**Background**

A start-up that maintains tall hedges wants to stop sending people up ladders for single stray shoots. It needs a multirotor drone that carries a powered cutter out in front, cuts one shoot at a time and brings the cutting away. The first machines must reach paying users soon, and their remarks will change the next ones. About 20 a year will be built.

**Goals**

- Cut green shoots up to 18 mm thick and carry off a cutting of 0.2 kg.
- Cut at least 120 mm ahead of the propellers, over a strip at least 400 mm wide, from one hover position.
- Hover for 12 minutes on 22.2 V flight packs, which the users already charge.
- Cutting must not pull the aircraft about.

**Constraints**

- Take-off mass up to 12 kg; no more than 1.75 m across the turning propellers.
- For transport the machine packs down with hand tools; apart from its arms it fits a load space of 1.0 x 0.5 x 0.65 m.
- If one lift motor stops, the aircraft must still be able to land.
- It survives a landing on one side at three times its weight.
- The tool may push forward against a branch with 20 N.
- One action stops everything that moves. The cutter cannot run unless the aircraft is armed.
- Dry weather, with dust, sap and wood chips.
- This is a premium professional tool. Early delivery matters more than unit cost, but any outlay must pay back over twenty machines a year.
- The maker is a small machine builder with metalworking, plastics and electronics benches, and the usual suppliers of castings, mouldings, sheet work, printed parts, springs and circuit boards.

## Design

**What the brief asks in newtons**

The mass budget is 9.8 kg, or 96 N; the 12 kg limit is 118 N. A landing on one skid at three times the weight is 288 N. The tool sees 20 N from a branch and 2 N from a cutting.

**Decisions**

1. **Eight rotors.** When one of six motors stops, the opposite one must idle too. At 28 N full thrust that would leave 4 x 28 = 112 N, less than 118 N. Eight rotors leave about 158 N with roll, pitch and yaw in balance. With 16-inch propellers about 573 mm from the centre, neighbouring circles clear by some 32 mm and the aircraft is 1.55 m across.

2. **Arms that draw out.** Folding arms need eight hinges where the bending is greatest. Instead, each 25 x 0.8 mm aluminium tube slides into a slit nylon clamp between two aluminium hub plates, and a peg locks it. Full thrust gives 28 N x 0.468 m = 13 N m at the peg's hole, about 45 MPa on the net section and some three times that at the hole's edge. 6061-T6 yields at about 240 MPa. Carbon would be lighter, but aluminium keeps within the mass limit and is easily drilled in a jig.

3. **A boom that slides.** A fixed boom long enough to cut ahead of the propellers would make the machine about 1.14 m long without its arms, too long for the load space. So a carriage runs 250 mm forward on two 8 mm hardened rods, driven by a lead screw. Its 1 mm lead holds by its own friction. With a 4 mm lead only the gear motor's friction would hold the slide, and the saw could run out when the machine is carried nose down. The rods' front ends meet in a triangular frame that hangs from a 14 x 1.5 mm bar under the hub. With the boom out, I allow 30 N there: 30 N x 0.263 m / 167 mm³ = 47 MPa in the bar.

4. **A jaw that pulls the shoot into the saw.** Pushing a saw forward would make the aircraft supply the feed. A shear would need about 1.3 kN (254 mm² at an assumed 5 N/mm²). Here a 100 N actuator draws a hooked 6 mm rod toward a 110 mm blade, and the force closes within the boom and its head. At 100 N in the bend the rod sees 1.2 N m / 21.2 mm³ = 57 MPa.

5. **Grip first, then cut.** A sprung anvil with two toothed vees rides on the hook's rod. It holds the shoot with 8 to 18 N while the teeth work, then lands on the head, and the actuator clamps the cutting. An 18 mm shoot ends nearly 9 mm inside the tooth circle; a 90 mm blade would leave no margin.

6. **A swinging boom.** Turning the whole aircraft for each shoot is slow, so the boom swings 22 degrees each way. A 7 N m servo drives it through 20:64 teeth. Two 6801 bearings, 25 mm apart, carry the boom's weight, so the servo does not. A steel pin in a slot ends the swing. It reaches 6 mm into the carriage's printed floor, which bears 20 N m / 26 mm / 30 mm² = 26 MPa if the servo stalls there.

7. **Braced skids.** The splayed legs are 20 x 1.5 mm tube. A landing on one skid gives 288 N x sin 11° x 0.382 m = 21 N m at the upper bolt hole, or 72 MPa net and some 216 MPa at the hole's edge, just under yield. With a 0.8 mm wall it would be 120 MPa, and the hole's edge would yield.

8. **Two supplies and one permit loop.** Two 22.2 V, 8 Ah packs hold 355 Wh. A separate 14.8 V pack rides with the tool, so only a thin coiled cord crosses the slide. That cord carries the permit loop, in series through the arming switch, the safety button and a relay that the armed flight controller closes.

**What each axis needs and has**

- **Rotors:** with the boom out and a cutting held, the centre of mass lies an estimated 117 mm forward. The front pair then lifts about 17 N each, or 0.7 x 17/28 = 0.42 N m, against 0.45 rated; with so little in hand, the centre of mass has to be weighed.
- **Slide:** 20 N, against 75 N rated. So fine a screw passes on only some 0.3 of the motor's work: 2π x 0.04 N m x 0.3 / 0.001 m = 75 N. The driver's current limit holds the peak to about 120 N.
- **Swing:** 20 N straight aft on the opened hook, 0.246 m off the axis at the end of the swing, asks 4.9 N m; on the outer end of the saw motor's hood it asks 5.8. The servo gives 6.7 rated and 20 at stall; one of 5 N m would be rated only 4.8.
- **Jaw:** up to 18 N for the spring, plus the cut, against 50 N rated.
- **Spindle:** 0.3 N m rated gives 5.5 N at the teeth, at 6,000 rpm and 35 m/s.

**Making twenty a year**

No piece needs a mould.

- **Brackets, boxes and covers:** printed in nylon powder. Seats that set gear centres, bearings or rods are cut afterwards.
- **Tubes:** sawn, nearly all cross-drilled in jigs, and all but the boom anodised.
- **Hub plates:** laser-cut aluminium. The lightly loaded plates are routed from phenolic laminate.
- **Motor mounts, head block, motor seat and boom block:** milled 6061.
- **Shafts, flanges, spacers and the swing bearings' housing:** turned. The swing wheel is hobbed from 7075.
- **Blade:** laser-cut 420 stainless, hardened, then ground.
- **Bought:** motors, propellers, controllers, packs, radios, cameras, bearings, lead screw, servo, actuator, plugs and screws.

**Cables**

Supply and signal wires run inside each arm. Tool leads hang in a slack loop past the swing joint and are tied along the boom. The saw's supply parts at a plug, so the boom comes off without soldering.

**Assembly and service**

1. Fit the lower plate with gear beam, bar and power board; add clamps and upper plate.
2. Slide in the finished arms, lock them, tighten the clamps; add tower, hatch and cover.
3. Hang the deck, then the battery tray with the slide.
4. Build carriage, boom and head aside, run them onto the rods, and close the slide with the triangle.
5. Add legs, packs and, last, propellers.

Four cover screws free the hatch and bare the arm plugs. A hexagon key and a flange spanner hold the spindle for a blade change.

**Check against the brief**

- **Shoots of 18 mm:** they fit the throat and end inside the tooth circle; cutting is to be tested. Upright ones are missed until the boom is turned.
- **Cutting of 0.2 kg:** missed with the plant on the side away from the blade; the grip is to be tested.
- **Reach of 120 mm:** met, 196 mm straight ahead and about 144 mm at the worse end of the swing.
- **Strip of 400 mm:** met, about 450 mm.
- **Hover of 12 minutes:** needs 1,200 W x 0.2 h = 240 Wh of 355; the hover power is to be tested.
- **22.2 V packs:** met, two of 22.2 V; whether the users can charge the 14.8 V tool pack is to be asked.
- **Aircraft not pulled about:** to be tested. Feed and tooth forces close within the tool, but a rooted shoot, bent as the hook draws it in, pulls on the aircraft until it is cut through; how hard, over the hook's 75 mm stroke, has to be worked out.
- **12 kg:** 9.8 kg budgeted, to be weighed.
- **1.75 m across:** met, 1.55 m.
- **Load space:** met, about 0.89 x 0.44 x 0.57 m of 1.0 x 0.5 x 0.65 m. One 2.5 mm hexagon key frees the arms.
- **Motor loss:** enough thrust remains, about 125 N against 98 N even with a front motor out and the boom forward; control is to be tested, above all then.
- **Hard landing:** the leg tubes hold on paper, but barely at the bolt holes; they, the nylon sockets and pinched collars are to be tested.
- **Lean of 20 N:** met, also as a lasting load at the ends of the swing. It asks 4.9 N m on the opened hook and 5.8 N m on the outer end of the saw motor's hood, against 6.7 rated. From the side, 20 N on the hook would ask 13 N m, which the servo gives only for short spells.
- **Stop and arming:** provided for in the wiring, to be tested. The button lies inside the ring of propellers, out of reach while they turn: in flight the one action must be a disarm by radio, and that it also stops the slide has to be shown.
- **Dry weather, dust and chips:** the rotor motors are open, so their life in dust is to be tested; rain is excluded. Sap on the hook's rod and chips on the open lead screw are to be tried; if they jam, wipers must be added.
- **Cost:** not costed; whether the jigs pay back over twenty machines a year has to be worked out.

**Trade-offs and hazards**

- The hook takes only shoots that lie roughly across the boom, not upright ones. The cutting is kept only if the plant stands on the blade's side. Otherwise it falls, perhaps on someone: the boom must be clamped a quarter turn round, blade down, so that the hook takes upright shoots, whose plant is below. Shoots lying across are then left, the boom must stay out while it holds a cutting, which can stand higher than the propellers, and room for the leads has to be worked out. Two things are to be tested: that the grip keeps a standing cutting from tipping back into the propellers, and that the front motors, at 0.42 of their 0.45 N m, bear the whole flight away with the boom out.
- Removing the arms means lifting off cover and hatch to unplug them, undoing eight lock bolts and slackening 32 clamp bolts.
- The lead screw's fine lead makes the slide slow: 250 mm at 15 mm/s takes 17 s, where a 4 mm lead would take 4 s.

**Open points**

Not yet in the model that follows:

- Turned boom: it holds up release, since people could be hurt.

design.py (build123d, millimetres) builds the pieces and their assembly, and ends with product, the parts list, where each made piece names the folder of its shop programs. Its other words: bodies: what moves as one, the first standing still; joins: how the copies of a body hold; joints: a tree, each at 0 in the pose drawn; stops: copies that meet at the end of a range; couples: gears, screws, belts and cables; followers: pushed along until they touch; springs: their two ends; cables: drawn only; order: each copy with the way it comes from, and how far; show: about six seconds of the product at work; yearly: how many are made in a year; spec: the ratings, loads, sizes and flows of such a product; drives: what moves each axis; tools: tool points with their payload; balances: it walks, flies, swims or balances; unit: two parts of one bought reducer or screw. Part 1 of 4:

FILE: design.py
"""Hedge-trimming octocopter: eight rotors, a lead-screw slide, a swinging boom, a feeding jaw and a two-wing saw."""
from math import acos, asin, atan, atan2, cos, degrees, hypot, pi, radians, sin, sqrt, tan

from build123d import *


# ---------------------------------------------------------------- sizes
M3_CLEAR, M4_CLEAR, TUBE_HOLE, PILOT = 3.4, 4.5, 3.2, 2.3
PITCH = {2.5: 0.45, 3: 0.5, 4: 0.7, 8: 1.25}
PUSH, SLIP, GRIP, LEAD_IN = 0.3, 0.1, 0.01, 0.5  # play in a printed socket and in a machined one; interference of a bearing seat M7; chamfer at a mouth
PLATE, THIN_PLATE, SHEET = 3, 2, 2

# Hub
ARMS = 8
ARM_ANGLES = [180 - 180 / ARMS + 360 / ARMS * k for k in range(ARMS)]  # the two front arms come first
HUB_Z, HUB_GAP, HUB_R = 427, 35, 120
HUB_TOP = PLATE + HUB_GAP + THIN_PLATE
ROOT_R, CLAMP_SIZE, CLAMP_GAP, CLAMP_BOLTS = 100, 40, 0.8, (24, 32)
CLAMP_END, CLAMP_PORT, CLAMP_PEGS, CLAMP_PEG_HOLE = 4, 21, 28, 4.2
WALL_R, WALL_L, TAB_L, TAB_SLOT = 115, 50, 20, (25, 2.3)
LOCK_X, LOCK_W, LOCK_H, LOCK_FLOOR = (-7, 23), 13, 7, 4
LOCK_PEG_X, LOCK_PEG, LOCK_HOLE = 12, (5, 8.5), 5.2
SPACER_D, SPACER_THREAD = 8, 10
HUB_SPACERS, HATCH_D, HUB_BUSH_AT = (80, 80), 148, (52, -52)
DECK_SPACERS, REAR_POSTS = [(-72, -72), (-72, 72)], [(66, -89), (66, 89)]
LOWER_WINDOWS = [((24, 0), (22, 46)), ((68, 0), (16, 20)), ((-27, 0), (26, 44))]  # centre and size
AVIONICS_WINDOWS = [((55, 0), (22, 28)), ((-61, 0), (16, 28))]
LIGHTENING_R, LIGHTENING_D, WINDOW_R = 68, 20, 5
COVER, COVER_R, COVER_WALL, COVER_FLOOR, COVER_SEAM = (150, 96, 42), 8, 2, 3, (16, 1, 0.5)  # the seam's height, width and depth
BUTTON_AT, COVER_PORT = (-55, -37), (-58, 0)

# Avionics
POWER_BOARD_D, BOARD_T, BOARD_LIFT, POWER_BOARD_HOLES = 104, 1.6, 6, (62, 62)
OUTLET_R, OUTLET, OUTLET_PINS, SIGNAL_R = 42, (24, 10.2, 5.2), 5, 33  # AMASS XT30 pairs
OUTLET_HOLE, PACK_HOLE, TOOL_HOLE = 1.9, 4.4, 3
PACK_LEAD_D = 6.5  # 8 AWG silicone wire, 8.4 mm2
PACK_PADS = [(20, 6.5), (20, -6.5), (20, 17.5), (20, -17.5)]  # plus, plus, minus, minus
POWER_SOCKETS = {"signals": (7, 0), "supply": (-41, 0), "slide": (45, 0), "sensor": (36, 0), "button": (0, 45), "permit": (0, -45)}
AUTOPILOT, AUTOPILOT_X, FOAM = (81, 50, 16), -5, (60, 40, 5)
RADIO, RADIO_Y = (44, 14, 12), 35
TOWER_X, TOWER_W, TOWER_H, TOWER_DECK, TOWER_DECK_T, TOWER_POST = -132, 64, 90, 12, 4.5, 8
PRESS_NUT_HOLE = 4.2
TOWER_POSTS_X, TOWER_FOOT_X, TOWER_FOOT = (0, 32), 35, (18, 14)
ROOF, GNSS = (82, 70), (60, 50, 9)
CAMERA, CAMERA_X, CAMERA_Z, CAMERA_SCREWS = (28, 56, 40), -22, 36, 30

# Arms and rotors
DIHEDRAL, ARM_D, ARM_WALL, ARM_L, ARM_IN = 6, 25, 0.8, 460, 20
MOUNT_L, MOUNT_D, MOUNT_LUG, MOUNT_SLIT = 30, 31, (22.5, 5), 1.2
MOUNT_X = ARM_L - ARM_IN - MOUNT_L
PINCH_X, PINCH_Y, PINCH_SEAT, PINCH_BORE, SIGHT_D = (9, 21), 18, 4.5, 6, 6
MOTOR_X, PAD_D, PAD_TOP, PAD_T, PAD_FLOOR, PAD_POCKET, PAD_VENT = 70, 52, 12, 7, 3, 46, 12
NECK_X, NECK_WINDOW, NECK_R = 39, (11, 20), 4
MOTOR_D, MOTOR_H, MOTOR_PCD, MOTOR_BASE = 50, 28, 25, 5  # 5010 outrunner, four M3 on 25
PROP_HUB, PROP_SCREWS, PROP_PILOT, PROP_PITCH = (22, 7), 12, 4, 137  # 16 x 5.4 inch, two M3 at 12
PROP_ROWS = [(8, 13, 5), (24, 20, 4), (50, 34, 3.6), (80, 40, 3.2), (120, 35, 2.6), (160, 26, 2), (190, 16, 1.4), (203, 5, 0.8)]  # radius, chord, thickness
PROP_TURNS = [0, 5, 100, 55, 20, 140, 0, 60]
ESC_X, ESC, ESC_STRAPS, ESC_STRAP = 378, (62, 25, 13), (-9, 23), (12, 1.2)
BUSH_X, BUSH_D, BUSH_BORE = 322, 12, 9  # an XT30 plug passes the hole before the split bush goes in

# Landing gear
SPLAY, SKID_Y, SKID_D, SKID_L, TUBE_WALL = 11, 205, 16, 400, 0.8
LEG_D, LEG_L, LEG_FOOT, BRACE_D, BRACE_END = 20, 400, 11, 8, 5
LEG_WALL = 1.5
LEG_FITTING_D, SKID_FITTING_D, CAP_D, CAP_L, CAP_END = 26, 20, 24, 36, 6
LEG_GRIP, SKID_GRIP = 25, 20.2  # across the spot faces; the bolts' tips pass the nuts' nylon
CLEVIS_W, CLEVIS_R, PIVOT_X = 14, 5.5, 20
LONG_BRACE, LONG_ANGLE, LONG_FOOT = 240, 45, 19
SHORT_BRACE, SHORT_ANGLE, SHORT_FOOT = 86, 42, 18
LONG_X, LONG_Z = PIVOT_X + LONG_BRACE * cos(radians(LONG_ANGLE)), LONG_FOOT + LONG_BRACE * sin(radians(LONG_ANGLE))
SHORT_X, SHORT_Z = PIVOT_X + SHORT_BRACE * cos(radians(SHORT_ANGLE)), SHORT_FOOT + SHORT_BRACE * sin(radians(SHORT_ANGLE))
TEE_BOLT_Z, LEG_CLAMP_Z, SOCKET_BOLT_Z, SOCKET_MOUTH, COLLAR_PINCH = 25, 80, 382, 372, (19, 32)
BEAM, BEAM_WALL, BEAM_L, BEAM_BOLTS_Y, SADDLE_T = 20, 1.5, 222, (92, 104), 4

# Deck and flight packs
PACK, PACK_X, PACK_Y, PACK_PAD_T = (165, 66, 48), 26, 49, 2  # 6S 8 Ah
DECK_Z, POST_L = HUB_Z - HUB_GAP - PLATE, 40
TRAY_Z = DECK_Z - POST_L - PLATE
REAR_POST_L = HUB_Z - TRAY_Z - PLATE
DECK_X, DECK_Y, DECK_NOSE = (-115, 136), 99, (-78, 50)
TRAY_SLOT, TRAY_BRIDGE_X = 16, 118
POSTS = [(x, side * y) for x, y in ((-105, 40), (-66, 89)) for side in (1, -1)]
PACK_STRAPS_X, STRAP_W, STRAP_T = (-24, 82), 20, 1
PACK_PLUG, PACK_PLUG_AT, PACK_PLUG_POLES = (64, 27, 13), (120, 24, HUB_Z - 14), 13  # QS8-S pairs
HOLDER_X, HOLDER_L, HOLDER_WALL, HOLDER_SCREWS = 100, 22, 2, 12
SENSOR, SENSOR_X, SENSOR_DROP = (12, 26, 23), 47, 16
DRIVER, DRIVER_Y = (38, 26, 30), -71

# Slide
ROD_D, ROD_L, ROD_Y, ROD_Z, ROD_FRONT = 8, 470, 50, 298, -375
ROD_FLAT, TRIANGLE_SET_X = (5, 0.4), 2  # length and depth of the seats of the rod screws
SCREW_D, SCREW_L, SCREW_LEAD, SCREW_RISE, SCREW_END = 6, 420, 1, 47, 25
TRIANGLE_X, TRIANGLE_TOP, TRIANGLE_BOSS, ROD_BOSS_D, ROD_SCREW_Y = -370, 66, (-8, 13), 18, 61
CRADLE_FRONT, CRADLE_REAR, CRADLE_PADS_X, CRADLE_WALL = (4, 24), (84, 100), (35, 126), (36, 40)
COUPLING_D, COUPLING_L, COUPLING_SCREWS = 14, 20, 12
COLLAR_D, COLLAR_L, COLLAR_NOSE = 12, 7, (8, 3.5)
GEARMOTOR, GEARMOTOR_SCREWS, GEARMOTOR_SHAFT = (25, 60), 17, (4, 12)  # 25GA gear motor: two M3 at 17, a shaft 12 out of the face with a flat of 8
BAR_D, BAR_L, BAR_FRONT, BAR_CLAMPS_X, BAR_BOLTS, BAR_CLAMP_H = 14, 330, -380, (-100, -60), 22, 21
HEAVY_WALL = 1.5  # of bar and boom
BAR_CAP_SEATS, HANGER_D, HANGER_WALL = (8, -10), 6, 0.8
BAR_Z = HUB_Z - BAR_D / 2
HANGER_L = BAR_Z + BAR_CAP_SEATS[1] - ROD_Z - TRIANGLE_TOP
BLOCK, BLOCK_HOLES, BLOCK_RISE, BLOCK_FLANGE, BLOCKS_X = (30, 34, 22), (18, 24), 11, 18, (-17, 54)  # SC8UU
YAW_X, CARRIAGE_Z, CARRIAGE_X, CARRIAGE_H, CARRIAGE_FLOOR, CARRIAGE_WALL, LID_T = -75, 276, (-35, 77), 49, 7, 3, 3
CARRIAGE_RIB_X, CARRIAGE_RIB_TOP = (24, 27), 28  # across the floor, between yaw housing and servo
CARRIAGE_Y = ROD_Y - BLOCK_RISE
SHIM_T = 0.5  # under the far blocks
LID_SCREWS = [(x, y) for x in (-30, 72) for y in (-33, 33)]
FRONT_SCREWS = [(y, z) for y in (-30, 30) for z in (6, 28)]
NUT_X, NUT_SCREWS, MAGNET_AT = (13, 25), 16, (71, -22)
SLIDE_RANGE = [YAW_X + BLOCKS_X[1] + BLOCK[0] / 2 - CRADLE_FRONT[0], YAW_X + BLOCKS_X[0] - BLOCK[0] / 2 - TRIANGLE_X - TRIANGLE_BOSS[1]]

# Yaw joint
MODULE, WHEEL_TEETH, PINION_TEETH, BACKLASH, PINION_BACKLASH, WHEEL_T, PINION_Y = 1, 64, 20, 0.12, 0.04, 7, -10
CENTRES = MODULE * (WHEEL_TEETH + PINION_TEETH) / 2
PINION_X = sqrt(CENTRES ** 2 - PINION_Y ** 2)
BEARINGS = {"608": (8, 12.5, 22, 7), "686": (6, 8.2, 13, 5), "6801": (12, 14.9, 21, 5)}  # bore, inner ring, outside, width
HOUSING_D, HOUSING_H, HOUSING_FLANGE, HOUSING_PCD, HOUSING_LIP = 26, 32, (46, 4), 38, (18.5, 2)
YAW_FLANGE, YAW_SHOULDER, YAW_PILOT, YAW_SPACER_L, YAW_WASHER_T = (38, -5, -2), 14.5, 9, 20, 2
WHEEL_SCREWS, WHEEL_THREAD, YAW_THREAD, YAW_RANGE = (16, 23), 8, 10, 22
STOP_PIN, STOP_PIN_R, STOP_SLOT_W, STOP_PIN_GRIP = (5, 18), 26, 5.6, 0.02
SERVO, SERVO_HOLES, SERVO_EARS = (20, 40, 38), (10, 48), (CARRIAGE_FLOOR, 2.5)  # standard servo
BOX, BOX_X, BOX_WALL, BOX_SCREWS, TRAY_SCREWS = (82, 62, 42), 21, 2, [(x, y) for x in (-36, -26) for y in (-13, 13)], (72, 52)
TOOL_BOARD, TOOL_BOARD_HOLES, TOOL_BOARD_DROP, SERVO_PORT_X = (62, 54), (54, 46), 13, -35
TOOL_SOCKETS = {"plus in": (-19, -21), "minus in": (-11, -21), "minus out": (1, -21), "plus out": (7, -21), "throttle": (15, -22),
                "jaw": (21, -14), "servo": (-26, 9), "receiver": (-4, 22), "arm": (25, 12), "permit": (27, 3)}
NOTCH, NOTCH_R, NOTCH_RISE, NOTCH_SLIT = (54, 15), 4, 7, 0.5
TOOL_LEADS = {"plus in": 3.3, "minus in": 3.3, "minus out": 3, "plus out": 3, "throttle": 1.5, "jaw": 4}
PERMIT_D, PERMIT_PLUG, PERMIT_PLUG_AT = 2.5, (10, 7, 25), (163, -92, 268)
PERMIT_PORT_D, PERMIT_PORT_Y, PERMIT_COIL, SAW_PLUG_AT = 8, -14, (8, 8, 5), (-42, 54, 214)  # the coil's radius, turns and pitch
ANTENNA, ANTENNA_AT = (12, 26), (-8, -34, 112)
XT60, XT60_POLES = (16, 24, 8), 7.2  # a mated pair
TOOL_PACK, TOOL_PACK_X, TOOL_STRAPS_X, TOOL_TRAY_FRONT = (136, 43, 28), -52, (-100, -42), -138

# Boom
BOOM_D, BOOM_L, BOOM_Z, BOOM_END = 14, 560, 253, -50
BOOM_BLOCK_X, BOOM_BLOCK_Y, BOOM_BLOCK_Z, BOOM_LUG, BOOM_PINCH, BOOM_SLIT = (-25, 23), 16, (-15, 11), (10, -2), (28, -11), 2
BOOM_BLOCK_R, JAW_PIN_HOLE, JAW_GUIDE, LOOKOUT_THREAD = 3, 2.7, 6.3, 7
STAY_RISE, STAY_POST_X, STAY_L, STAY_FRONT, RING_W, RING_PINCH = 21, -132, 478, -597, 12, (12, 11)
MODULE_X, JAW_DROP, RING_X, MODULE_BOLTS_X, MODULE_WALL, SHELF_Z = -420, 21, -62, (8, 28), (15, 19), (-55, -52)
SLEEVE_X, SLEEVE_SCREWS_X, SLEEVE_NEAR, BARREL, NOSE_D = (-50, 10), (-40, 0), -20, 18, 12
JAW_D, JAW_R, JAW_BEND, JAW_TIP, JAW_L, JAW_START, JAW_PIN = 6, 12, 105, 10, 150, -72, 5  # the tip leans back, and keeps a shoot down in the bend
JAW_STROKE, JAW_FEED = 75, 25  # the jaw stands JAW_FEED short of shut
JAW_SHUT, JAW_OPEN = -JAW_FEED, JAW_STROKE - JAW_FEED
SAW_ESC, SAW_ESC_X, MODULE_NUT_SINK = (46, 25, 11), 56, 1
TIES_X, TIE_TURNS = (-210, -270, -562), (0, 0, -60)

# Head
SPINDLE_X, SPINDLE_Z = -623, 256
HEAD_X, HEAD_Y, HEAD_Z, HEAD_POST, HEAD_LUG, HEAD_BROW, HEAD_FILLET = (-19, 35), 10, 16, (24, 23), (29, -30), (-27, 6), 3.5
HEAD_SCREWS, HEAD_BOLTS_X, HEAD_LIP = [(15, 11), (-15, 11), (-15, -11)], (24, 31), (18, 2)
THROAT_Z = 10  # guard and camera end this far over the spindle, clear of an 18 mm shoot at the hook's tip
LOOKOUT_D, LOOKOUT_L, LOOKOUT_Y, LOOKOUT_SCREW = 12, 27, -11, (3, 11)
ANVIL_Y, ANVIL_Z, ANVIL_VEE, ANVIL_TEETH, ANVIL_BACK, ANVIL_SLOT = 13.3, (-5.5, 26), (9, 11), (3, 1.2), 5, 4  # the vee's depth and half height; teeth a flank, and their depth
ANVIL_SLEEVE, ANVIL_RAIL_TOP, ANVIL_BRIDGE, ANVIL_LEAD = (7, 16), 5, 4, 6  # let go, the anvil runs ANVIL_LEAD further out
SPRING_WIRE, SPRING_D, SPRING_COILS, SPRING_FREE = 0.9, 9.5, 30, 96  # 8 N let go, 18 N pushed home
SEAT, SEAT_R, SEAT_WALL, SEAT_BORE, SEAT_SPIGOT, SAW_MOTOR_SCREWS = (38, 30, 20), 4, 3, 19, 1, 16
SEAT_SPIGOT_D, SEAT_LOBE, SEAT_SHAFT_HOLE, SEAT_PORT_D = 21.9, 9, 6, 4
SAW_MOTOR, SAW_SHAFT = (28, 46), (4, 12)
ARBOR_HEAD, ARBOR_STUB, ARBOR_FLAT, ARBOR_L, ARBOR_THREAD, ARBOR_SPACER_L, ARBOR_KEY = (12, 1.5), (6, 5.5), 0.5, 44, 13, 3, (4, 4)
OLDHAM_D, OLDHAM_L, OLDHAM_HUB, OLDHAM_TONGUE = 15, 16, 5.5, (4, 2.2)
FLANGE_D, FLANGE_T, FLANGE_HUB, FLANGE_RELIEF, FLANGE_SPIGOT, FLANGE_FLATS = 35, 3.5, 8, (27, 0.5), (19.95, 1), 32  # flats for a 32 mm cone spanner
BLADE_D, BLADE_BORE, BLADE_T, BLADE_KERF, BLADE_HOLLOW = 110, 20, 1.2, 1.5, 43  # it is ground thinner as far out as BLADE_HOLLOW
BLADE_TEETH, BLADE_GULLET, BLADE_FLEAM = (-23, -14, -5, 4), 4.5, 60  # angles of the tips on each wing; their depth; the bevel of their faces
BLADE_RAMP = [(54.6, 9), (52.6, 20), (49, 30)]  # radius and angle along the depth gauge that leads each wing
GUARD_T, GUARD_W = 2.5, 20
GUARD_RIM = [(-60, THROAT_Z + 2), (-42, 46), (2, 62), (38, 56), (65, 36)]
GUARD_TAIL = [(60, 29), (48, 22), (51, 6), (44, -5), (64, -18), (14, -18), (-5, -15.5), (-18.5, -15.5), (-18.5, THROAT_Z - 3), (-24, THROAT_Z), (-50, THROAT_Z)]
HOOD_X, HOOD_Z, HOOD_L, HOOD_EARS, HOOD_WALL, HOOD_CHIN = (-30, 20), 17, 50, 3, 1.8, (5, -6)

UP, DOWN, AFT, FORE, FAR, NEAR = (0, 0, 1), (0, 0, -1), (1, 0, 0), (-1, 0, 0), (0, 1, 0), (0, -1, 0)
ON, UNDER = (Align.CENTER, Align.CENTER, Align.MIN), (Align.CENTER, Align.CENTER, Align.MAX)


# ---------------------------------------------------------------- features
def facing(point, way):
    """A place whose z axis points along way. Screws and holes run from it against that axis."""
    return Location(Plane(origin=point, z_dir=way))


def corners(width, depth, x=0, y=0):
    return [(x + i * width / 2, y + k * depth / 2) for i in (-1, 1) for k in (-1, 1)]


def polar(radius, angle):
    return radius * cos(radians(angle)), radius * sin(radians(angle))


def level(points, z, way=UP):
    return [facing((x, y, z), way) for x, y in points]


def drill(d, depth, *places):
    with Locations(*places):
        Cylinder(d / 2, depth, align=UNDER, mode=Mode.SUBTRACT)


def boss(d, length, *places):
    with Locations(*places):
        Cylinder(d / 2, length, align=UNDER)


def tapped(d, depth, *places):
    """A blind thread; its core hole runs on for three pitches."""
    drill(d, depth, *places)
    drill(d - PITCH[d], depth + 3 * PITCH[d], *places)


def lead_in(d, *mouths):
    with Locations(*mouths):
        Cone(d / 2 - LEAD_IN, d / 2 + LEAD_IN, 2 * LEAD_IN, align=UNDER, mode=Mode.SUBTRACT)


def countersink(*places):
    """For the head of ISO 10642 M3."""
    with Locations(*places):
        Cone(1.5, 3.36, 1.86, align=UNDER, mode=Mode.SUBTRACT)


def block(x, y, z, mode=Mode.ADD):
    with Locations((sum(x) / 2, sum(y) / 2, sum(z) / 2)):
        Box(abs(x[1] - x[0]), abs(y[1] - y[0]), abs(z[1] - z[0]), mode=mode)


def touch(point, centre, radius, side):
    """Where a line from point touches a circle."""
    dx, dy = point[0] - centre[0], point[1] - centre[1]
    x, y = polar(radius, degrees(atan2(dy, dx) + side * acos(radius / hypot(dx, dy))))
    return centre[0] + x, centre[1] + y


def link(a, radius_a, b, radius_b):
    """Two circles and the tangents between them, as a sketch of its own."""
    heading = degrees(atan2(b[1] - a[1], b[0] - a[0]))
    spread = degrees(acos((radius_a - radius_b) / hypot(b[0] - a[0], b[1] - a[1])))
    rim = lambda centre, radius, side: tuple(c + p for c, p in zip(centre, polar(radius, heading + side * spread)))
    with BuildSketch(mode=Mode.PRIVATE) as outline:
        with BuildLine():
            Line(rim(a, radius_a, -1), rim(b, radius_b, -1))
            ThreePointArc(rim(b, radius_b, -1), rim(b, radius_b, 0), rim(b, radius_b, 1))
            Line(rim(b, radius_b, 1), rim(a, radius_a, 1))
            ThreePointArc(rim(a, radius_a, 1), rim(a, -radius_a, 0), rim(a, radius_a, -1))
        make_face()
    return outline.sketch


def turned(*profile):
    """Revolves (diameter, z) corners about z, in the open part."""
    with BuildSketch(Plane.XZ, mode=Mode.PRIVATE) as half:
        with BuildLine():
            Polyline(*[(d / 2, z) for d, z in profile], close=True)
        make_face()
    revolve(half.sketch, Axis.Z)


def gear_outline(teeth, backlash):
    """Involute teeth of 20 degrees; the first stands on +x."""
    pitch = MODULE * teeth / 2
    base, root, tip = pitch * cos(radians(20)), pitch - 1.25 * MODULE, pitch + MODULE
    involute = lambda r: tan(acos(base / r)) - acos(base / r)
    half = lambda r: degrees((pi * MODULE / 2 - backlash) / (2 * pitch) + involute(pitch) - involute(max(r, base)))
    radii = [root, (root + tip) / 2, tip]
    with BuildSketch(mode=Mode.PRIVATE) as outline:
        with BuildLine():
            for k in range(teeth):
                at, after = 360 * k / teeth, 360 * (k + 1) / teeth
                ThreePointArc(*[polar(r, at - half(r)) for r in radii])
                ThreePointArc(polar(tip, at - half(tip)), polar(tip, at), polar(tip, at + half(tip)))
                ThreePointArc(*[polar(r, at + half(r)) for r in radii[::-1]])
                Line(polar(root, at + half(root)), polar(root, after - half(root)))
        make_face()
    return outline.sketch


def tube(d, wall, length, holes=()):
    """A sawn tube along z, with cross holes (z, diameter) along y."""
    with BuildPart() as piece:
        with BuildSketch():
            Circle(d / 2)
            Circle(d / 2 - wall, mode=Mode.SUBTRACT)
        extrude(amount=length)
        for z, size in holes:
            drill(size, 2 * d, facing((0, d, z), FAR))
    return piece.part


def ring(d, bore, length):
    """A turned ring with broken edges."""
    with BuildPart() as piece:
        turned((bore, 0), (d - 0.4, 0), (d, 0.2), (d, length - 0.2), (d - 0.4, length), (bore, length))
    return piece.part


def case(size, radius=2):
    """The housing of a bought unit, standing on z = 0."""
    with BuildPart() as unit:
        with BuildSketch():
            RectangleRounded(size[0], size[1], radius)
        extrude(amount=size[2])
        fillet(unit.edges().group_by(Axis.Z)[-1], radius / 2)
    return unit.part


# ---------------------------------------------------------------- hub
CLAMP_HOLES = corners(*CLAMP_BOLTS)
PEG_SPOTS = [(side * CLAMP_PEGS / 2, 0) for side in (-1, 1)]
HOLDER_HOLES = [(side * HOLDER_SCREWS / 2, 0) for side in (-1, 1)]
BEAM_HOLES = [(0, side * y) for side in (-1, 1) for y in BEAM_BOLTS_Y]
BAR_HOLES = [(x, side * BAR_BOLTS / 2) for x in BAR_CLAMPS_X for side in (-1, 1)]
TOWER_HOLES = corners(*TOWER_FOOT, x=TOWER_FOOT_X)


def at_roots(points):
    return [tuple(Vector(ROOT_R + x, y).rotate(Axis.Z, a))[:2] for a in ARM_ANGLES for x, y in points]


LOWER_NUT_HOLES = at_roots(CLAMP_HOLES)
UPPER_NUT_HOLES = at_roots([(0, 0)]) + [(TOWER_X + x, y) for x, y in TOWER_HOLES]


def hub_outline():
    with BuildSketch(mode=Mode.PRIVATE) as outline:
        reach, spread = hypot(HUB_R, CLAMP_SIZE / 2), degrees(atan(CLAMP_SIZE / 2 / HUB_R))
        Polygon(*[polar(reach, a + side * spread) for a in ARM_ANGLES for side in (-1, 1)], align=None)
        with PolarLocations(WALL_R, ARMS):
            SlotOverall(*TAB_SLOT, rotation=90, mode=Mode.SUBTRACT)
    return outline.sketch


def make_lower_plate():
    """It carries the arms, the landing gear and the battery tray."""
    holder = [(HOLDER_X + x, y) for x, y in HOLDER_HOLES]
    with BuildPart() as plate:
        with BuildSketch():
            add(hub_outline())
            with Locations((0, LIGHTENING_R), (0, -LIGHTENING_R)):
                Circle(LIGHTENING_D / 2, mode=Mode.SUBTRACT)
            for centre, size in LOWER_WINDOWS:
                with Locations(centre):
                    RectangleRounded(*size, WINDOW_R, mode=Mode.SUBTRACT)
        extrude(amount=PLATE)
        drill(M3_CLEAR, PLATE, *level(corners(*HUB_SPACERS) + DECK_SPACERS + REAR_POSTS + corners(*POWER_BOARD_HOLES) + BAR_HOLES + holder, PLATE))
        drill(M4_CLEAR, PLATE, *level(BEAM_HOLES, PLATE))
        drill(PRESS_NUT_HOLE, PLATE, *level(LOWER_NUT_HOLES, PLATE))
        drill(CLAMP_PEG_HOLE, PLATE, *level(at_roots(PEG_SPOTS), PLATE))
        drill(BUSH_D, PLATE, *level([HUB_BUSH_AT], PLATE))
    return plate.part


def make_upper_plate():
    """A ring over the arms' roots; the hatch closes its middle."""
    with BuildPart() as plate:
        with BuildSketch():
            add(hub_outline())
            Circle(HATCH_D / 2, mode=Mode.SUBTRACT)
        extrude(amount=THIN_PLATE)
        drill(M3_CLEAR, THIN_PLATE, *level(at_roots(CLAMP_HOLES), THIN_PLATE))
        drill(LOCK_HOLE, THIN_PLATE, *level(at_roots([(LOCK_PEG_X, 0)]), THIN_PLATE))
        drill(PRESS_NUT_HOLE, THIN_PLATE, *level(UPPER_NUT_HOLES, THIN_PLATE))
    return plate.part


def make_hatch():
    """Carries the avionics. With the cover's four screws out it lifts away, and bares every plug and the fuse of the power board"""
    with BuildPart() as hatch:
        with BuildSketch():
            Circle(HATCH_D / 2 - PUSH)
            Circle(LIGHTENING_D / 2, mode=Mode.SUBTRACT)
            for centre, size in AVIONICS_WINDOWS:
                with Locations(centre):
                    RectangleRounded(*size, WINDOW_R, mode=Mode.SUBTRACT)
        extrude(amount=THIN_PLATE)
        drill(M3_CLEAR, THIN_PLATE, *level(corners(*HUB_SPACERS), THIN_PLATE))
    return hatch.part


def make_plate_grommet():
    """Fills the lower plate's window, and grips the packs' leads"""
    centre, size = LOWER_WINDOWS[0]
    with BuildPart() as grommet:
        with BuildSketch():
            with Locations(centre):
                RectangleRounded(*size, WINDOW_R)
        extrude(amount=PLATE)
        drill(PACK_LEAD_D, PLATE, *level(PACK_PADS, PLATE))
    return grommet.part


def make_hub_wall():
    """It stops short of the upper plate, so that the hub's bolts squeeze the arms and not the walls."""
    with BuildPart() as wall:
        with BuildSketch():
            with Locations((0, -CLAMP_GAP / 2)):
                Rectangle(WALL_L, HUB_GAP - CLAMP_GAP)
            Rectangle(TAB_L, HUB_GAP + 2 * THIN_PLATE)
        extrude(amount=THIN_PLATE)
    return wall.part


def make_root_clamp():
    """A slit socket that rises by the dihedral. Two pegs locate it on the lower plate, the arm slides in to its end wall, and its four bolts draw it shut."""
    half, slope = CLAMP_SIZE / 2, Rot(0, -DIHEDRAL, 0)
    with BuildPart() as clamp:
        with BuildSketch(Plane.XY.offset(-HUB_GAP / 2)):
            with Locations((-CLAMP_END / 2, 0)):
                RectangleRounded(CLAMP_SIZE + CLAMP_END, CLAMP_SIZE, 1)
        extrude(amount=HUB_GAP)
        boss(CLAMP_PEG_HOLE - PUSH, PLATE - 0.5, *level(PEG_SPOTS, -HUB_GAP / 2))
        chamfer(clamp.edges().group_by(Axis.Z)[0], LEAD_IN)
        drill(ARM_D, CLAMP_SIZE + ARM_IN, slope * facing((CLAMP_SIZE, 0, 0), AFT))
        drill(CLAMP_PORT, 2 * CLAMP_SIZE, slope * facing((CLAMP_SIZE, 0, 0), AFT))
        with Locations(slope * facing((half - 3, 0, 0), AFT)):
            Cone(ARM_D / 2, ARM_D / 2 + 1.5, 6, align=ON, mode=Mode.SUBTRACT)
        with Locations(slope):
            block((1 - ARM_IN, CLAMP_SIZE), (-CLAMP_SIZE, CLAMP_SIZE), (-CLAMP_GAP / 2, CLAMP_GAP / 2), Mode.SUBTRACT)
        drill(M3_CLEAR, HUB_GAP, *level(CLAMP_HOLES, HUB_GAP / 2))
        drill(LOCK_HOLE, HUB_GAP / 2, *level([(LOCK_PEG_X, 0)], HUB_GAP / 2))
        drill(7, 3, facing((0, 0, HUB_GAP / 2), UP))  # room for the lock's nut
        for side in (-1, 1):  # lightening between the bolts
            block((-7, 7), (side * 9, side * CLAMP_SIZE), (3 - HUB_GAP / 2, HUB_GAP / 2 - 3), Mode.SUBTRACT)
    return clamp.part


def make_arm_lock():
    """Its peg drops through plate and clamp into the arm's top wall, and locks the arm against pulling out and turning; its lip hooks over the plate's edge."""
    edge = HUB_R - ROOT_R + PUSH
    with BuildPart() as lock:
        with BuildSketch(Plane.XZ):
            Polygon((LOCK_X[0], 0), (edge, 0), (edge, -THIN_PLATE), (LOCK_X[1], -THIN_PLATE), (LOCK_X[1], LOCK_H - 2),
                    (LOCK_X[1] - 3, LOCK_H), (LOCK_X[0] + 2, LOCK_H), (LOCK_X[0], LOCK_H - 2), align=None)
        extrude(amount=LOCK_W / 2, both=True)
        fillet(lock.edges().group_by(Axis.Z)[-1].filter_by(Axis.X), 1)
        with Locations((0, 0, LOCK_H)):
            CounterBoreHole(M3_CLEAR / 2, 3.2, LOCK_H - LOCK_FLOOR)
        boss(*LOCK_PEG, facing((LOCK_PEG_X, 0, 0), UP))
        chamfer(lock.edges().group_by(Axis.Z)[0], LEAD_IN)
    return lock.part


def spacer(length):
    with BuildPart() as piece:
        add(ring(SPACER_D, 0, length))
        tapped(3, SPACER_THREAD, facing((0, 0, length), UP), facing((0, 0, 0), DOWN))
    return piece.part


def make_hub_spacer():
    return spacer(HUB_GAP)


def make_tray_post():
    return spacer(POST_L)


def make_rear_post():
    return spacer(REAR_POST_L)


def make_hub_cover():
    (length, width, height), (seam_z, seam_w, seam_depth) = COVER, COVER_SEAM
    with BuildPart() as cover:
        with BuildSketch():
            RectangleRounded(length, width, COVER_R)
        extrude(amount=height)
        fillet(cover.edges().group_by(Axis.Z)[-1], 3)
        with BuildSketch():
            RectangleRounded(length - 2 * COVER_WALL, width - 2 * COVER_WALL, COVER_R - COVER_WALL)
        extrude(amount=height - COVER_WALL, mode=Mode.SUBTRACT)
        with BuildSketch(Plane.XY.offset(seam_z)):
            Rectangle(length + 2, width + 2)
            RectangleRounded(length - 2 * seam_depth, width - 2 * seam_depth, COVER_R - seam_depth, mode=Mode.SUBTRACT)
        extrude(amount=seam_w, mode=Mode.SUBTRACT)
        wells = corners(*HUB_SPACERS)
        boss(10, height - 1, *level(wells, height - 1))
        for x, y in wells:  # ribs from the wells to the wall
            block((x - 1, x + 1), (y, y / abs(y) * (width / 2 - 1)), (0, height - 3))
        drill(6.6, height - COVER_FLOOR, *level(wells, height))
        drill(M3_CLEAR, height, *level(wells, height))
        drill(7.2, COVER_WALL, *level([BUTTON_AT], height))
        drill(12, COVER_WALL, *level([COVER_PORT], height))
    return cover.part


def make_power_board():
    with BuildPart() as board:
        Cylinder(POWER_BOARD_D / 2, BOARD_T, align=ON)
        drill(TUBE_HOLE, BOARD_T, *level(corners(*POWER_BOARD_HOLES), BOARD_T))
        drill(PACK_HOLE, BOARD_T, *level(PACK_PADS, BOARD_T))
        drill(OUTLET_HOLE, BOARD_T, *[Rot(0, 0, a) * Pos(OUTLET_R, side * OUTLET_PINS / 2, BOARD_T) for a in ARM_ANGLES for side in (-1, 1)])
    return board.part


def make_foam_pad():
    with BuildPart() as pad:
        with BuildSketch():
            RectangleRounded(FOAM[0], FOAM[1], 4)
        extrude(amount=FOAM[2])
    return pad.part


ROOF_HOLES = [(x, side * (TOWER_W - TOWER_POST) / 2) for x in TOWER_POSTS_X for side in (-1, 1)]
CAMERA_HOLES = [(CAMERA_X, side * CAMERA_SCREWS / 2) for side in (-1, 1)]


def make_tower():
    (front, rear), half, post = TOWER_POSTS_X, TOWER_W / 2, TOWER_POST / 2
    nose = CAMERA_X - CAMERA[0] / 2
    with BuildPart() as tower:
        block((nose, rear + post), (-half, half), (TOWER_DECK - TOWER_DECK_T, TOWER_DECK))
        block((TOWER_FOOT_X - 16, TOWER_FOOT_X + 14), (-13, 13), (0, TOWER_DECK))
        block((nose, -nose + 2 * CAMERA_X - 4), (-24, 24), (TOWER_DECK, CAMERA_Z))
        block((nose + 2, -nose + 2 * CAMERA_X - 6), (-22, 22), (0, CAMERA_Z - 3), Mode.SUBTRACT)
        with Locations(*level(ROOF_HOLES, TOWER_DECK)):
            Box(TOWER_POST, TOWER_POST, TOWER_H - TOWER_DECK, align=ON)
        for side in (-1, 1):
            with BuildSketch(Plane.XZ.offset(side * (half - post))):
                add(link((front, TOWER_H - 8), 3, (rear, 42), 3))
                add(link((rear, 38), 3, (front, TOWER_DECK + 3), 3))
                with Locations(((nose + rear) / 2, TOWER_H - 4)):
                    Rectangle(rear - nose, 8)
            extrude(amount=2, both=True)
        block((rear - 2, rear + 2), (-half + post, half - post), (TOWER_H - 8, TOWER_H))
        block((front - 2, front + 2), (-half + post, half - post), (TOWER_H - 8, TOWER_H))
        drill(PILOT, 11, *level(ROOF_HOLES, TOWER_H))
        drill(M3_CLEAR, TOWER_DECK, *level(TOWER_HOLES, TOWER_DECK))
        covered = [(x - TOWER_X, y) for x, y in LOWER_NUT_HOLES if abs(y) < half and x < TOWER_X + rear]
        drill(9, TOWER_DECK, *level(covered, TOWER_DECK))  # lets a key reach the front arms' clamp bolts
        drill(M3_CLEAR, 3, *level(CAMERA_HOLES, CAMERA_Z))
    return tower.part


def make_roof():
    with BuildPart() as roof:
        with BuildSketch():
            RectangleRounded(*ROOF, 4)
        extrude(amount=THIN_PLATE)
        drill(M3_CLEAR, THIN_PLATE, *level(ROOF_HOLES, THIN_PLATE))
    return roof.part


# ---------------------------------------------------------------- arms
ARM_LOCK_HOLE = Pos(ARM_IN, 0, 0) * Rot(0, DIHEDRAL, 0) * Pos(LOCK_PEG_X, 0, ARM_D / 2 + 2)
ARM_CABLE_HOLE = facing((ARM_IN + BUSH_X, 0, -ARM_D / 2), DOWN)
MOTOR_HOLES = [(MOTOR_X + x, y) for x, y in (polar(MOTOR_PCD / 2, 45 + 90 * k) for k in range(4))]
PINCH_HOLES = [(x, PINCH_Y) for x in PINCH_X]
SIGHT_HOLE = facing((MOUNT_L / 2, MOUNT_LUG[0], 0), FAR)


def make_arm_tube():
    with BuildPart() as arm:
        with BuildSketch(Plane.YZ):
            Circle(ARM_D / 2)
            Circle(ARM_D / 2 - ARM_WALL, mode=Mode.SUBTRACT)
        extrude(amount=ARM_L)
        drill(LOCK_HOLE, 5, ARM_LOCK_HOLE)
        drill(BUSH_D, 5, ARM_CABLE_HOLE)
    return arm.part


def mount_section():
    """The clamp barrel with its pinch lug, across the arm."""
    lug_y, lug_z = MOUNT_LUG
    upper, lower = touch((lug_y, lug_z), (0, 0), MOUNT_D / 2, 1), touch((lug_y, -lug_z), (0, 0), MOUNT_D / 2, -1)
    with BuildSketch(mode=Mode.PRIVATE) as section:
        with BuildLine():
            Polyline(lower, (lug_y, -lug_z), (lug_y, lug_z), upper)
            ThreePointArc(upper, (-MOUNT_D / 2, 0), lower)
        make_face()
    return section.sketch


def mount_pad():
    """The motor pad and its neck, from above."""
    right, left = (MOUNT_L, -MOUNT_D / 2), (MOUNT_L, MOUNT_LUG[0])
    ends = touch(right, (MOTOR_X, 0), PAD_D / 2, 1), touch(left, (MOTOR_X, 0), PAD_D / 2, -1)
    with BuildSketch(mode=Mode.PRIVATE) as pad:
        with BuildLine():
            Polyline(ends[1], left, right, ends[0])
            ThreePointArc(ends[0], (MOTOR_X + PAD_D / 2, 0), ends[1])
        make_face()
    return pad.sketch


def make_motor_mount():
    with BuildPart() as mount:
        extrude(Plane.YZ * mount_section(), amount=MOUNT_L, dir=AFT)
        extrude(Plane.XY.offset(PAD_TOP) * mount_pad(), amount=PAD_T, dir=DOWN)
        drill(ARM_D, MOUNT_L, facing((0, 0, 0), FORE))
        lead_in(ARM_D, facing((0, 0, 0), FORE))
        block((0, MOUNT_L), (0, MOUNT_LUG[0]), (-MOUNT_SLIT / 2, MOUNT_SLIT / 2), Mode.SUBTRACT)
        drill(PINCH_BORE, MOUNT_D / 2 - PINCH_SEAT, *level(PINCH_HOLES, MOUNT_D / 2))
        drill(M3_CLEAR, PINCH_SEAT, *level(PINCH_HOLES, PINCH_SEAT))
        drill(3, MOUNT_D / 2, *level(PINCH_HOLES, 0))
        drill(SIGHT_D, MOUNT_LUG[0], SIGHT_HOLE)
        drill(PAD_POCKET, PAD_T - PAD_FLOOR, facing((MOTOR_X, 0, PAD_TOP - PAD_T), DOWN))
        drill(M3_CLEAR, PAD_T, *level(MOTOR_HOLES, PAD_TOP))
        drill(PAD_VENT, PAD_T, facing((MOTOR_X, 0, PAD_TOP), UP))
        with BuildSketch(Plane.XY.offset(PAD_TOP)):
            with Locations((NECK_X, 0)):
                RectangleRounded(*NECK_WINDOW, NECK_R)
        extrude(amount=-PAD_T, mode=Mode.SUBTRACT)
    return mount.part


PROP_HOLES = [(side * PROP_SCREWS / 2, 0) for side in (-1, 1)]


def make_propeller_cap():
    with BuildPart() as cap:
        Cylinder(PROP_HUB[0] / 2, SHEET, align=ON)
        drill(M3_CLEAR, SHEET, *level(PROP_HOLES, SHEET))
    return cap.part


# ---------------------------------------------------------------- landing gear
LEG_FRAME = Pos(0, -SKID_Y, CAP_D / 2) * Rot(-SPLAY, 0, 0)  # x along the near skid, z up its leg
SOCKET_FRAME = Pos(0, -BEAM_L / 2, HUB_Z - BEAM / 2)


def make_gear_beam():
    with BuildPart() as beam:
        with BuildSketch(Plane.XZ):
            RectangleRounded(BEAM, BEAM, 1)
            Rectangle(BEAM - 2 * BEAM_WALL, BEAM - 2 * BEAM_WALL, mode=Mode.SUBTRACT)
        extrude(amount=BEAM_L / 2, both=True)
        drill(M4_CLEAR, BEAM, *level(BEAM_HOLES, BEAM / 2))
    return beam.part


def make_leg():
    return tube(LEG_D, LEG_WALL, LEG_L, [(z - LEG_FOOT, TUBE_HOLE) for z in (TEE_BOLT_Z, LEG_CLAMP_Z, SOCKET_BOLT_Z)])


def make_skid():
    return tube(SKID_D, TUBE_WALL, SKID_L, [(SKID_L / 2 + x, TUBE_HOLE) for x in (-SHORT_X, 0, SHORT_X)])


def brace(centres):
    return tube(BRACE_D, TUBE_WALL, centres + 2 * BRACE_END, [(BRACE_END, TUBE_HOLE), (BRACE_END + centres, TUBE_HOLE)])


def make_long_brace():
    return brace(LONG_BRACE)


def make_short_brace():
    return brace(SHORT_BRACE)


def cross_bolt(seat, across):
    """Two spot faces and the hole between them."""
    boss(9, across, seat)
    drill(8, 2, seat * Pos(0, 0, 2), seat * Pos(0, 0, -across))
    drill(M3_CLEAR, across, seat)


def clevis(root, pivot):
    """Two cheeks that take a brace's end."""
    gap = BRACE_D + PUSH
    for side in (-1, 1):
        cheek = Plane.XZ.offset(side * gap / 2) * link(root, CLEVIS_R + 1, pivot, CLEVIS_R)
        extrude(cheek, amount=(CLEVIS_W - gap) / 2, dir=(0, -side, 0))
    drill(M3_CLEAR, CLEVIS_W, facing((pivot[0], -CLEVIS_W / 2, pivot[1]), NEAR))


def make_leg_socket():
    """A plug in the beam and a saddle round it share the leg's moment."""
    half = BEAM / 2 + SADDLE_T
    leg, plug, reach = SOCKET_FRAME.inverse() * LEG_FRAME, BEAM / 2 - BEAM_WALL - PUSH / 2, BEAM_L / 2 - BEAM_BOLTS_Y[0] + 10
    with BuildPart() as socket:
        block((-half, half), (-32, reach), (-half, BEAM / 2))
        fillet(socket.edges().filter_by(Axis.Z).group_by(Axis.Y)[0], 5)
        block((-(BEAM + PUSH) / 2, (BEAM + PUSH) / 2), (0, reach), (-BEAM / 2, BEAM / 2), Mode.SUBTRACT)
        block((-plug, plug), (0, reach + 1), (-plug, plug))
        chamfer(socket.edges().group_by(Axis.Y)[-1], 0.8)
        boss(LEG_FITTING_D, 36, leg * facing((0, 0, SOCKET_MOUTH), DOWN))
        cross_bolt(leg * facing((0, -LEG_GRIP / 2, SOCKET_BOLT_Z), NEAR), LEG_GRIP)
        drill(LEG_D + PUSH, LEG_FOOT + LEG_L - SOCKET_MOUTH, leg * facing((0, 0, SOCKET_MOUTH), DOWN))
        lead_in(LEG_D + PUSH, leg * facing((0, 0, SOCKET_MOUTH), DOWN))
        drill(M4_CLEAR, BEAM + SADDLE_T, *level([(0, BEAM_L / 2 - y) for y in BEAM_BOLTS_Y], BEAM / 2))
    return socket.part


def make_leg_collar():
    """Its origin lies level with the long braces' upper bolts."""
    x, z = COLLAR_PINCH
    with BuildPart() as collar:
        turned((0, -7), (LEG_FITTING_D - 1, -7), (LEG_FITTING_D, -6), (LEG_FITTING_D, 47), (LEG_FITTING_D - 2, 48), (0, 48))
        for side in (-1, 1):
            clevis((side * 6, 4), (side * PIVOT_X, 0))
        extrude(Plane.XZ * link((6, z), 7, (x, z), 6), amount=CLEVIS_W / 2, both=True)
        drill(M3_CLEAR, CLEVIS_W, facing((x, -CLEVIS_W / 2, z), NEAR))
        drill(LEG_D, 60, facing((0, 0, 50), UP))
        lead_in(LEG_D, facing((0, 0, -7), DOWN))
        block((0, x + 10), (-0.8, 0.8), (-10, 50), Mode.SUBTRACT)
    return collar.part


def make_leg_clamp():
    """Its origin lies on its cross bolt."""
    with BuildPart() as clamp:
        Cylinder(LEG_FITTING_D / 2, 22)
        for side in (-1, 1):
            clevis((side * 6, -2), (side * PIVOT_X, SHORT_Z - LEG_CLAMP_Z))
        cross_bolt(facing((0, -LEG_GRIP / 2, 0), NEAR), LEG_GRIP)
        drill(LEG_D + PUSH, 30, facing((0, 0, 15), UP))
        lead_in(LEG_D + PUSH, facing((0, 0, -11), DOWN))
    return clamp.part


def make_tee():
    with BuildPart() as tee:
        boss(SKID_FITTING_D, 28, facing((14, 0, 0), AFT))
        turned((0, 0), (SKID_FITTING_D - 3, 0), (LEG_FITTING_D, LEG_FOOT - 1), (LEG_FITTING_D, TEE_BOLT_Z + 9), (0, TEE_BOLT_Z + 9))
        cross_bolt(facing((0, -SKID_GRIP / 2, 0), NEAR), SKID_GRIP)
        cross_bolt(facing((0, -LEG_GRIP / 2, TEE_BOLT_Z), NEAR), LEG_GRIP)
        drill(SKID_D + PUSH, 40, facing((20, 0, 0), AFT))
        drill(LEG_D + PUSH, 30, facing((0, 0, LEG_FOOT + 30), UP))
        lead_in(SKID_D + PUSH, facing((-14, 0, 0), FORE))
        lead_in(LEG_D + PUSH, facing((0, 0, TEE_BOLT_Z + 9), UP))
    return tee.part


def make_skid_clamp():
    with BuildPart() as clamp:
        boss(SKID_FITTING_D, 16, facing((8, 0, 0), AFT))
        clevis((0, 5), (0, SHORT_FOOT))
        cross_bolt(facing((0, -SKID_GRIP / 2, 0), NEAR), SKID_GRIP)
        drill(SKID_D + PUSH, 20, facing((10, 0, 0), AFT))
        lead_in(SKID_D + PUSH, facing((8, 0, 0), AFT), facing((-8, 0, 0), FORE))
    return clamp.part


def make_skid_cap():
    """Its origin is the end of the skid."""
    with BuildPart() as cap:
        boss(CAP_D, CAP_L, facing((CAP_END, 0, 0), AFT))
        fillet(cap.edges().filter_by(GeomType.CIRCLE).sort_by(Axis.X)[-1], 5)
        chamfer(cap.edges().filter_by(GeomType.CIRCLE).sort_by(Axis.X)[0], 1)
        clevis((LONG_X - SKID_L / 2, 6), (LONG_X - SKID_L / 2, LONG_FOOT))
        drill(SKID_D + PUSH, CAP_L, facing((-CAP_L, 0, 0), FORE))
        lead_in(SKID_D + PUSH, facing((CAP_END - CAP_L, 0, 0), FORE))
    return cap.part


# ---------------------------------------------------------------- deck and battery tray
CRADLE_HOLES = [(x, side * ROD_Y) for x in CRADLE_PADS_X for side in (-1, 1)]


def plate_outline(*half):
    """Half of the outline is given."""
    with BuildSketch(mode=Mode.PRIVATE) as outline:
        Polygon(*half, *[(x, -y) for x, y in half[::-1]], align=None)
        fillet(outline.vertices(), 4)
    return outline.sketch


def make_deck():
    """It ends ahead of the packs, which slide in from behind until they meet its edge; their straps lie open."""
    rear, (shoulder, nose) = PACK_X - PACK[0] / 2, DECK_NOSE
    with BuildPart() as deck:
        with BuildSketch():
            add(plate_outline((rear, DECK_Y), (shoulder, DECK_Y), (DECK_X[0], nose)))
            with Locations((-84, 0)):  # lightening
                RectangleRounded(26, 70, 10, mode=Mode.SUBTRACT)
        extrude(amount=PLATE)
        drill(M3_CLEAR, PLATE, *level(POSTS + DECK_SPACERS, PLATE))
    return deck.part


def make_battery_tray():
    """Its middle stays open for the lead screw."""
    (front, rear), (shoulder, nose) = DECK_X, DECK_NOSE
    with BuildPart() as tray:
        with BuildSketch():
            add(plate_outline((rear, DECK_Y - 38), (rear - 33, DECK_Y), (shoulder, DECK_Y), (front, nose), (front, TRAY_SLOT), (TRAY_BRIDGE_X, TRAY_SLOT)))
            with Locations(*[(x, side * (PACK_Y + PACK[1] / 2 + 1)) for x in PACK_STRAPS_X for side in (-1, 1)]):
                SlotOverall(STRAP_W + 4, 2.5, mode=Mode.SUBTRACT)
            with Locations((-18, PACK_Y + 5), (-18, -PACK_Y - 5), (80, PACK_Y - 8), (80, -PACK_Y + 8)):  # lightening
                RectangleRounded(64, 28, 10, mode=Mode.SUBTRACT)
        extrude(amount=PLATE)
        drill(M3_CLEAR, PLATE, *level(POSTS + REAR_POSTS + CRADLE_HOLES, PLATE))
        countersink(*level(CRADLE_HOLES, PLATE))
    return tray.part


def make_pack_pad():
    """Keeps a flight pack from sliding, and off the screw heads"""
    with BuildPart() as pad:
        with BuildSketch():
            RectangleRounded(PACK[0], PACK[1], 6)
        extrude(amount=PACK_PAD_T)
    return pad.part

def make_plug_holder():
    """Hangs under the lower plate, and holds the fixed halves of the packs' plugs a finger apart"""
    (_, width, height), (_, y, z), length = PACK_PLUG, PACK_PLUG_AT, (-HOLDER_L / 2, HOLDER_L / 2)
    floor, reach, half = z - HUB_Z - height / 2, y + width / 2 + HOLDER_WALL + PUSH, (width + PUSH) / 2
    with BuildPart() as holder:
        block(length, (-reach, reach), (floor - HOLDER_WALL, floor + height))
        block(length, (-8, 8), (floor, 0))
        for side in (-1, 1):
            block(length, (side * y - half, side * y + half), (floor, 0), Mode.SUBTRACT)
        drill(PILOT, 9, *level(HOLDER_HOLES, 0))
    return holder.part


# ---------------------------------------------------------------- slide
GEARMOTOR_HOLES = [facing((CRADLE_WALL[0], side * GEARMOTOR_SCREWS / 2, SCREW_RISE), FORE) for side in (-1, 1)]


def rod_screws(x):
    return [facing((x, side * ROD_SCREW_Y, 0), (0, side, 0)) for side in (-1, 1)]


def insert_holes(*places, depth=6):
    """For heat-set inserts M3 x 4."""
    drill(4, depth, *places)


def make_cradle():
    """Its origin lies between the guide rods, under the hub's centre."""
    top, front_x, rear_x = TRAY_Z - ROD_Z, sum(CRADLE_FRONT) / 2, sum(CRADLE_REAR) / 2
    rail = top - 2
    with BuildPart() as cradle:
        for side in (-1, 1):
            with BuildSketch(Plane.XZ.offset(side * ROD_Y)):
                add(link((front_x, 0), 6, (CRADLE_PADS_X[0] + 3, rail - 6), 6))
                add(link((rear_x, 0), 6, (CRADLE_PADS_X[1], rail - 6), 6))
                with Locations((sum(CRADLE_PADS_X) / 2, rail - 3)):
                    Rectangle(CRADLE_PADS_X[1] - CRADLE_PADS_X[0], 6)
            extrude(amount=5, both=True)
            for x0, x1 in (CRADLE_FRONT, CRADLE_REAR):
                boss(ROD_BOSS_D, x1 - x0, facing((x1, side * ROD_Y, 0), AFT))
        with Locations(*level(CRADLE_HOLES, top)):
            Box(16, 14, 20, align=UNDER)
        block(CRADLE_WALL, (-ROD_Y, ROD_Y), (top - 22, top))
        block((CRADLE_PADS_X[1] - 3, CRADLE_PADS_X[1] + 3), (-ROD_Y, ROD_Y), (top - 8, top))
        boss(GEARMOTOR[0] + 3, CRADLE_WALL[1] - CRADLE_WALL[0], facing((CRADLE_WALL[1], 0, SCREW_RISE), AFT))
        boss(9, ROD_SCREW_Y - ROD_Y, *rod_screws(front_x))
        drill(8, 10, facing((CRADLE_WALL[1] + 1, 0, SCREW_RISE), AFT))
        drill(M3_CLEAR, 10, *GEARMOTOR_HOLES)
        countersink(*GEARMOTOR_HOLES)
        drill(ROD_D + SLIP, ROD_FRONT + ROD_L, *[facing((0, side * ROD_Y, 0), FORE) for side in (-1, 1)])
        lead_in(ROD_D + SLIP, *[facing((x, side * ROD_Y, 0), FORE) for x, _ in (CRADLE_FRONT, CRADLE_REAR) for side in (-1, 1)])
        insert_holes(*level(CRADLE_HOLES, top), depth=7)
        insert_holes(*rod_screws(front_x), depth=ROD_SCREW_Y - ROD_Y)
    return cradle.part


def make_triangle():
    (front, rear), (_, _, seat, width) = TRIANGLE_BOSS, BEARINGS["686"]
    with BuildPart() as frame:
        with BuildSketch(Plane.YZ):
            for side in (-1, 1):
                add(link((side * ROD_Y, 0), 7, (0, SCREW_RISE), 10))
            add(link((-ROD_Y, 0), 6, (ROD_Y, 0), 6))
            with Locations((0, SCREW_RISE / 2)):
                Rectangle(8, SCREW_RISE)
        extrude(amount=4, both=True)
        for side in (-1, 1):  # flanges along the slanting sides
            with BuildSketch(Plane.YZ):
                add(link((side * (ROD_Y + 3), 4), 2.5, (side * 14, SCREW_RISE - 3), 2.5))
            extrude(amount=7, both=True)
        boss(ROD_BOSS_D, rear - front, *[facing((rear, side * ROD_Y, 0), AFT) for side in (-1, 1)])
        boss(11, TRIANGLE_TOP - SCREW_RISE - 9, facing((0, 0, TRIANGLE_TOP), UP))
        boss(9, ROD_SCREW_Y - ROD_Y, *rod_screws(TRIANGLE_SET_X))
        drill(ROD_D + SLIP, TRIANGLE_X + rear - ROD_FRONT, *[facing((rear, side * ROD_Y, 0), AFT) for side in (-1, 1)])
        drill(seat + SLIP / 2, width, facing((-4, 0, SCREW_RISE), FORE))
        drill(10, 8, facing((-4, 0, SCREW_RISE), FORE))
        lead_in(ROD_D + SLIP, *[facing((rear, side * ROD_Y, 0), AFT) for side in (-1, 1)])
        lead_in(seat + SLIP / 2, facing((-4, 0, SCREW_RISE), FORE))
        drill(5, 9, facing((0, 0, TRIANGLE_TOP), UP))
        insert_holes(*rod_screws(TRIANGLE_SET_X), depth=ROD_SCREW_Y - ROD_Y)
    return frame.part


ROD_FLATS_Z = [TRIANGLE_X + TRIANGLE_SET_X - ROD_FRONT, sum(CRADLE_FRONT) / 2 - ROD_FRONT]


def make_guide_rod():
    length, depth = ROD_FLAT
    with BuildPart() as rod:
        Cylinder(ROD_D / 2, ROD_L, align=ON)
        chamfer(rod.edges().filter_by(GeomType.CIRCLE), LEAD_IN)
        for z in ROD_FLATS_Z:
            block((-ROD_D, ROD_D), (ROD_D / 2 - depth, ROD_D), (z - length / 2, z + length / 2), Mode.SUBTRACT)
    return rod.part


COUPLING_HOLES = [facing((COUPLING_D / 2, 0, (COUPLING_L + side * COUPLING_SCREWS) / 2), AFT) for side in (-1, 1)]
COLLAR_HOLE = facing((COLLAR_D / 2, 0, COLLAR_L / 2), AFT)


def make_coupling():
    with BuildPart() as coupling:
        add(ring(COUPLING_D, GEARMOTOR_SHAFT[0], COUPLING_L))
        drill(SCREW_D, COUPLING_L / 2 + 0.5, facing((0, 0, COUPLING_L), UP))
        drill(3, COUPLING_D / 2 - 1, *COUPLING_HOLES)
    return coupling.part


def make_screw_collar():
    """The nose bears on the bearing's inner ring only."""
    nose, reach = COLLAR_NOSE
    with BuildPart() as collar:
        turned((SCREW_D, 0), (COLLAR_D, 0), (COLLAR_D, COLLAR_L), (nose, COLLAR_L), (nose, COLLAR_L + reach), (SCREW_D, COLLAR_L + reach))
        drill(3, COLLAR_D / 2, COLLAR_HOLE)
    return collar.part


def make_bar():
    return tube(BAR_D, HEAVY_WALL, BAR_L, [(TRIANGLE_X - BAR_FRONT, M4_CLEAR)])


def make_hanger():
    return tube(HANGER_D, HANGER_WALL, HANGER_L)


def make_bar_clamp():
    """Its origin lies on the bar's axis. It stops short of the plate, so that its bolts squeeze the bar."""
    top = BAR_D / 2
    with BuildPart() as clamp:
        with BuildSketch(Plane.XY.offset(top - BAR_CLAMP_H)):
            RectangleRounded(14, BAR_BOLTS + 9, 3)
        extrude(amount=BAR_CLAMP_H - 0.8)
        with BuildSketch(Plane.YZ):
            add(link((0, 0), top, (0, BAR_D), top))
        extrude(amount=10, both=True, mode=Mode.SUBTRACT)
        drill(M3_CLEAR, BAR_CLAMP_H, *level([(0, -BAR_BOLTS / 2), (0, BAR_BOLTS / 2)], top))
    return clamp.part


def make_bar_cap():
    """Its origin is where the hanger crosses the bar."""
    end, (upper, lower) = BAR_FRONT - TRIANGLE_X, BAR_CAP_SEATS
    with BuildPart() as cap:
        boss(BAR_D + 5, 42, facing((end - 3, 0, 0), FORE))
        chamfer(cap.edges().filter_by(GeomType.CIRCLE), 1)
        boss(10, -lower, facing((0, 0, lower), DOWN))
        drill(8, 5, facing((0, 0, upper + 5), UP))
        drill(M4_CLEAR, upper - lower, facing((0, 0, upper), UP))
        drill(BAR_D + PUSH, 50, facing((end + 50, 0, 0), AFT))
        lead_in(BAR_D + PUSH, facing((end + 39, 0, 0), AFT))
    return cap.part


# ---------------------------------------------------------------- carriage and yaw joint
BLOCK_HEADS = [facing((x, side * (CARRIAGE_Y + BLOCK_FLANGE), ROD_Z - CARRIAGE_Z + z), (0, side, 0)) for side in (-1, 1) for at in BLOCKS_X for x, z in corners(*BLOCK_HOLES, x=at)]
BLOCK_SEATS = [head * Pos(0, 0, -BLOCK_FLANGE - SHIM_T * (head.position.Y > 0)) for head in BLOCK_HEADS]
SERVO_WINDOW = (SERVO[0] + SLIP, SERVO[1] + SLIP, 1.5)
HOUSING_SEAT = HOUSING_D + SLIP / 2
HOUSING_HOLES = [polar(HOUSING_PCD / 2, 45 + 90 * k) for k in range(4)]
SERVO_SEATS = corners(*SERVO_HOLES, x=PINION_X)
BOX_HOLES = [(BOX_X - YAW_X + x, y) for x, y in BOX_SCREWS]
FRONT_SEATS = [facing((CARRIAGE_X[0], y, z), FORE) for y, z in FRONT_SCREWS]
NUT_SEATS = [facing((NUT_X[0], side * NUT_SCREWS / 2, ROD_Z + SCREW_RISE - CARRIAGE_Z - CARRIAGE_H), FORE) for side in (-1, 1)]
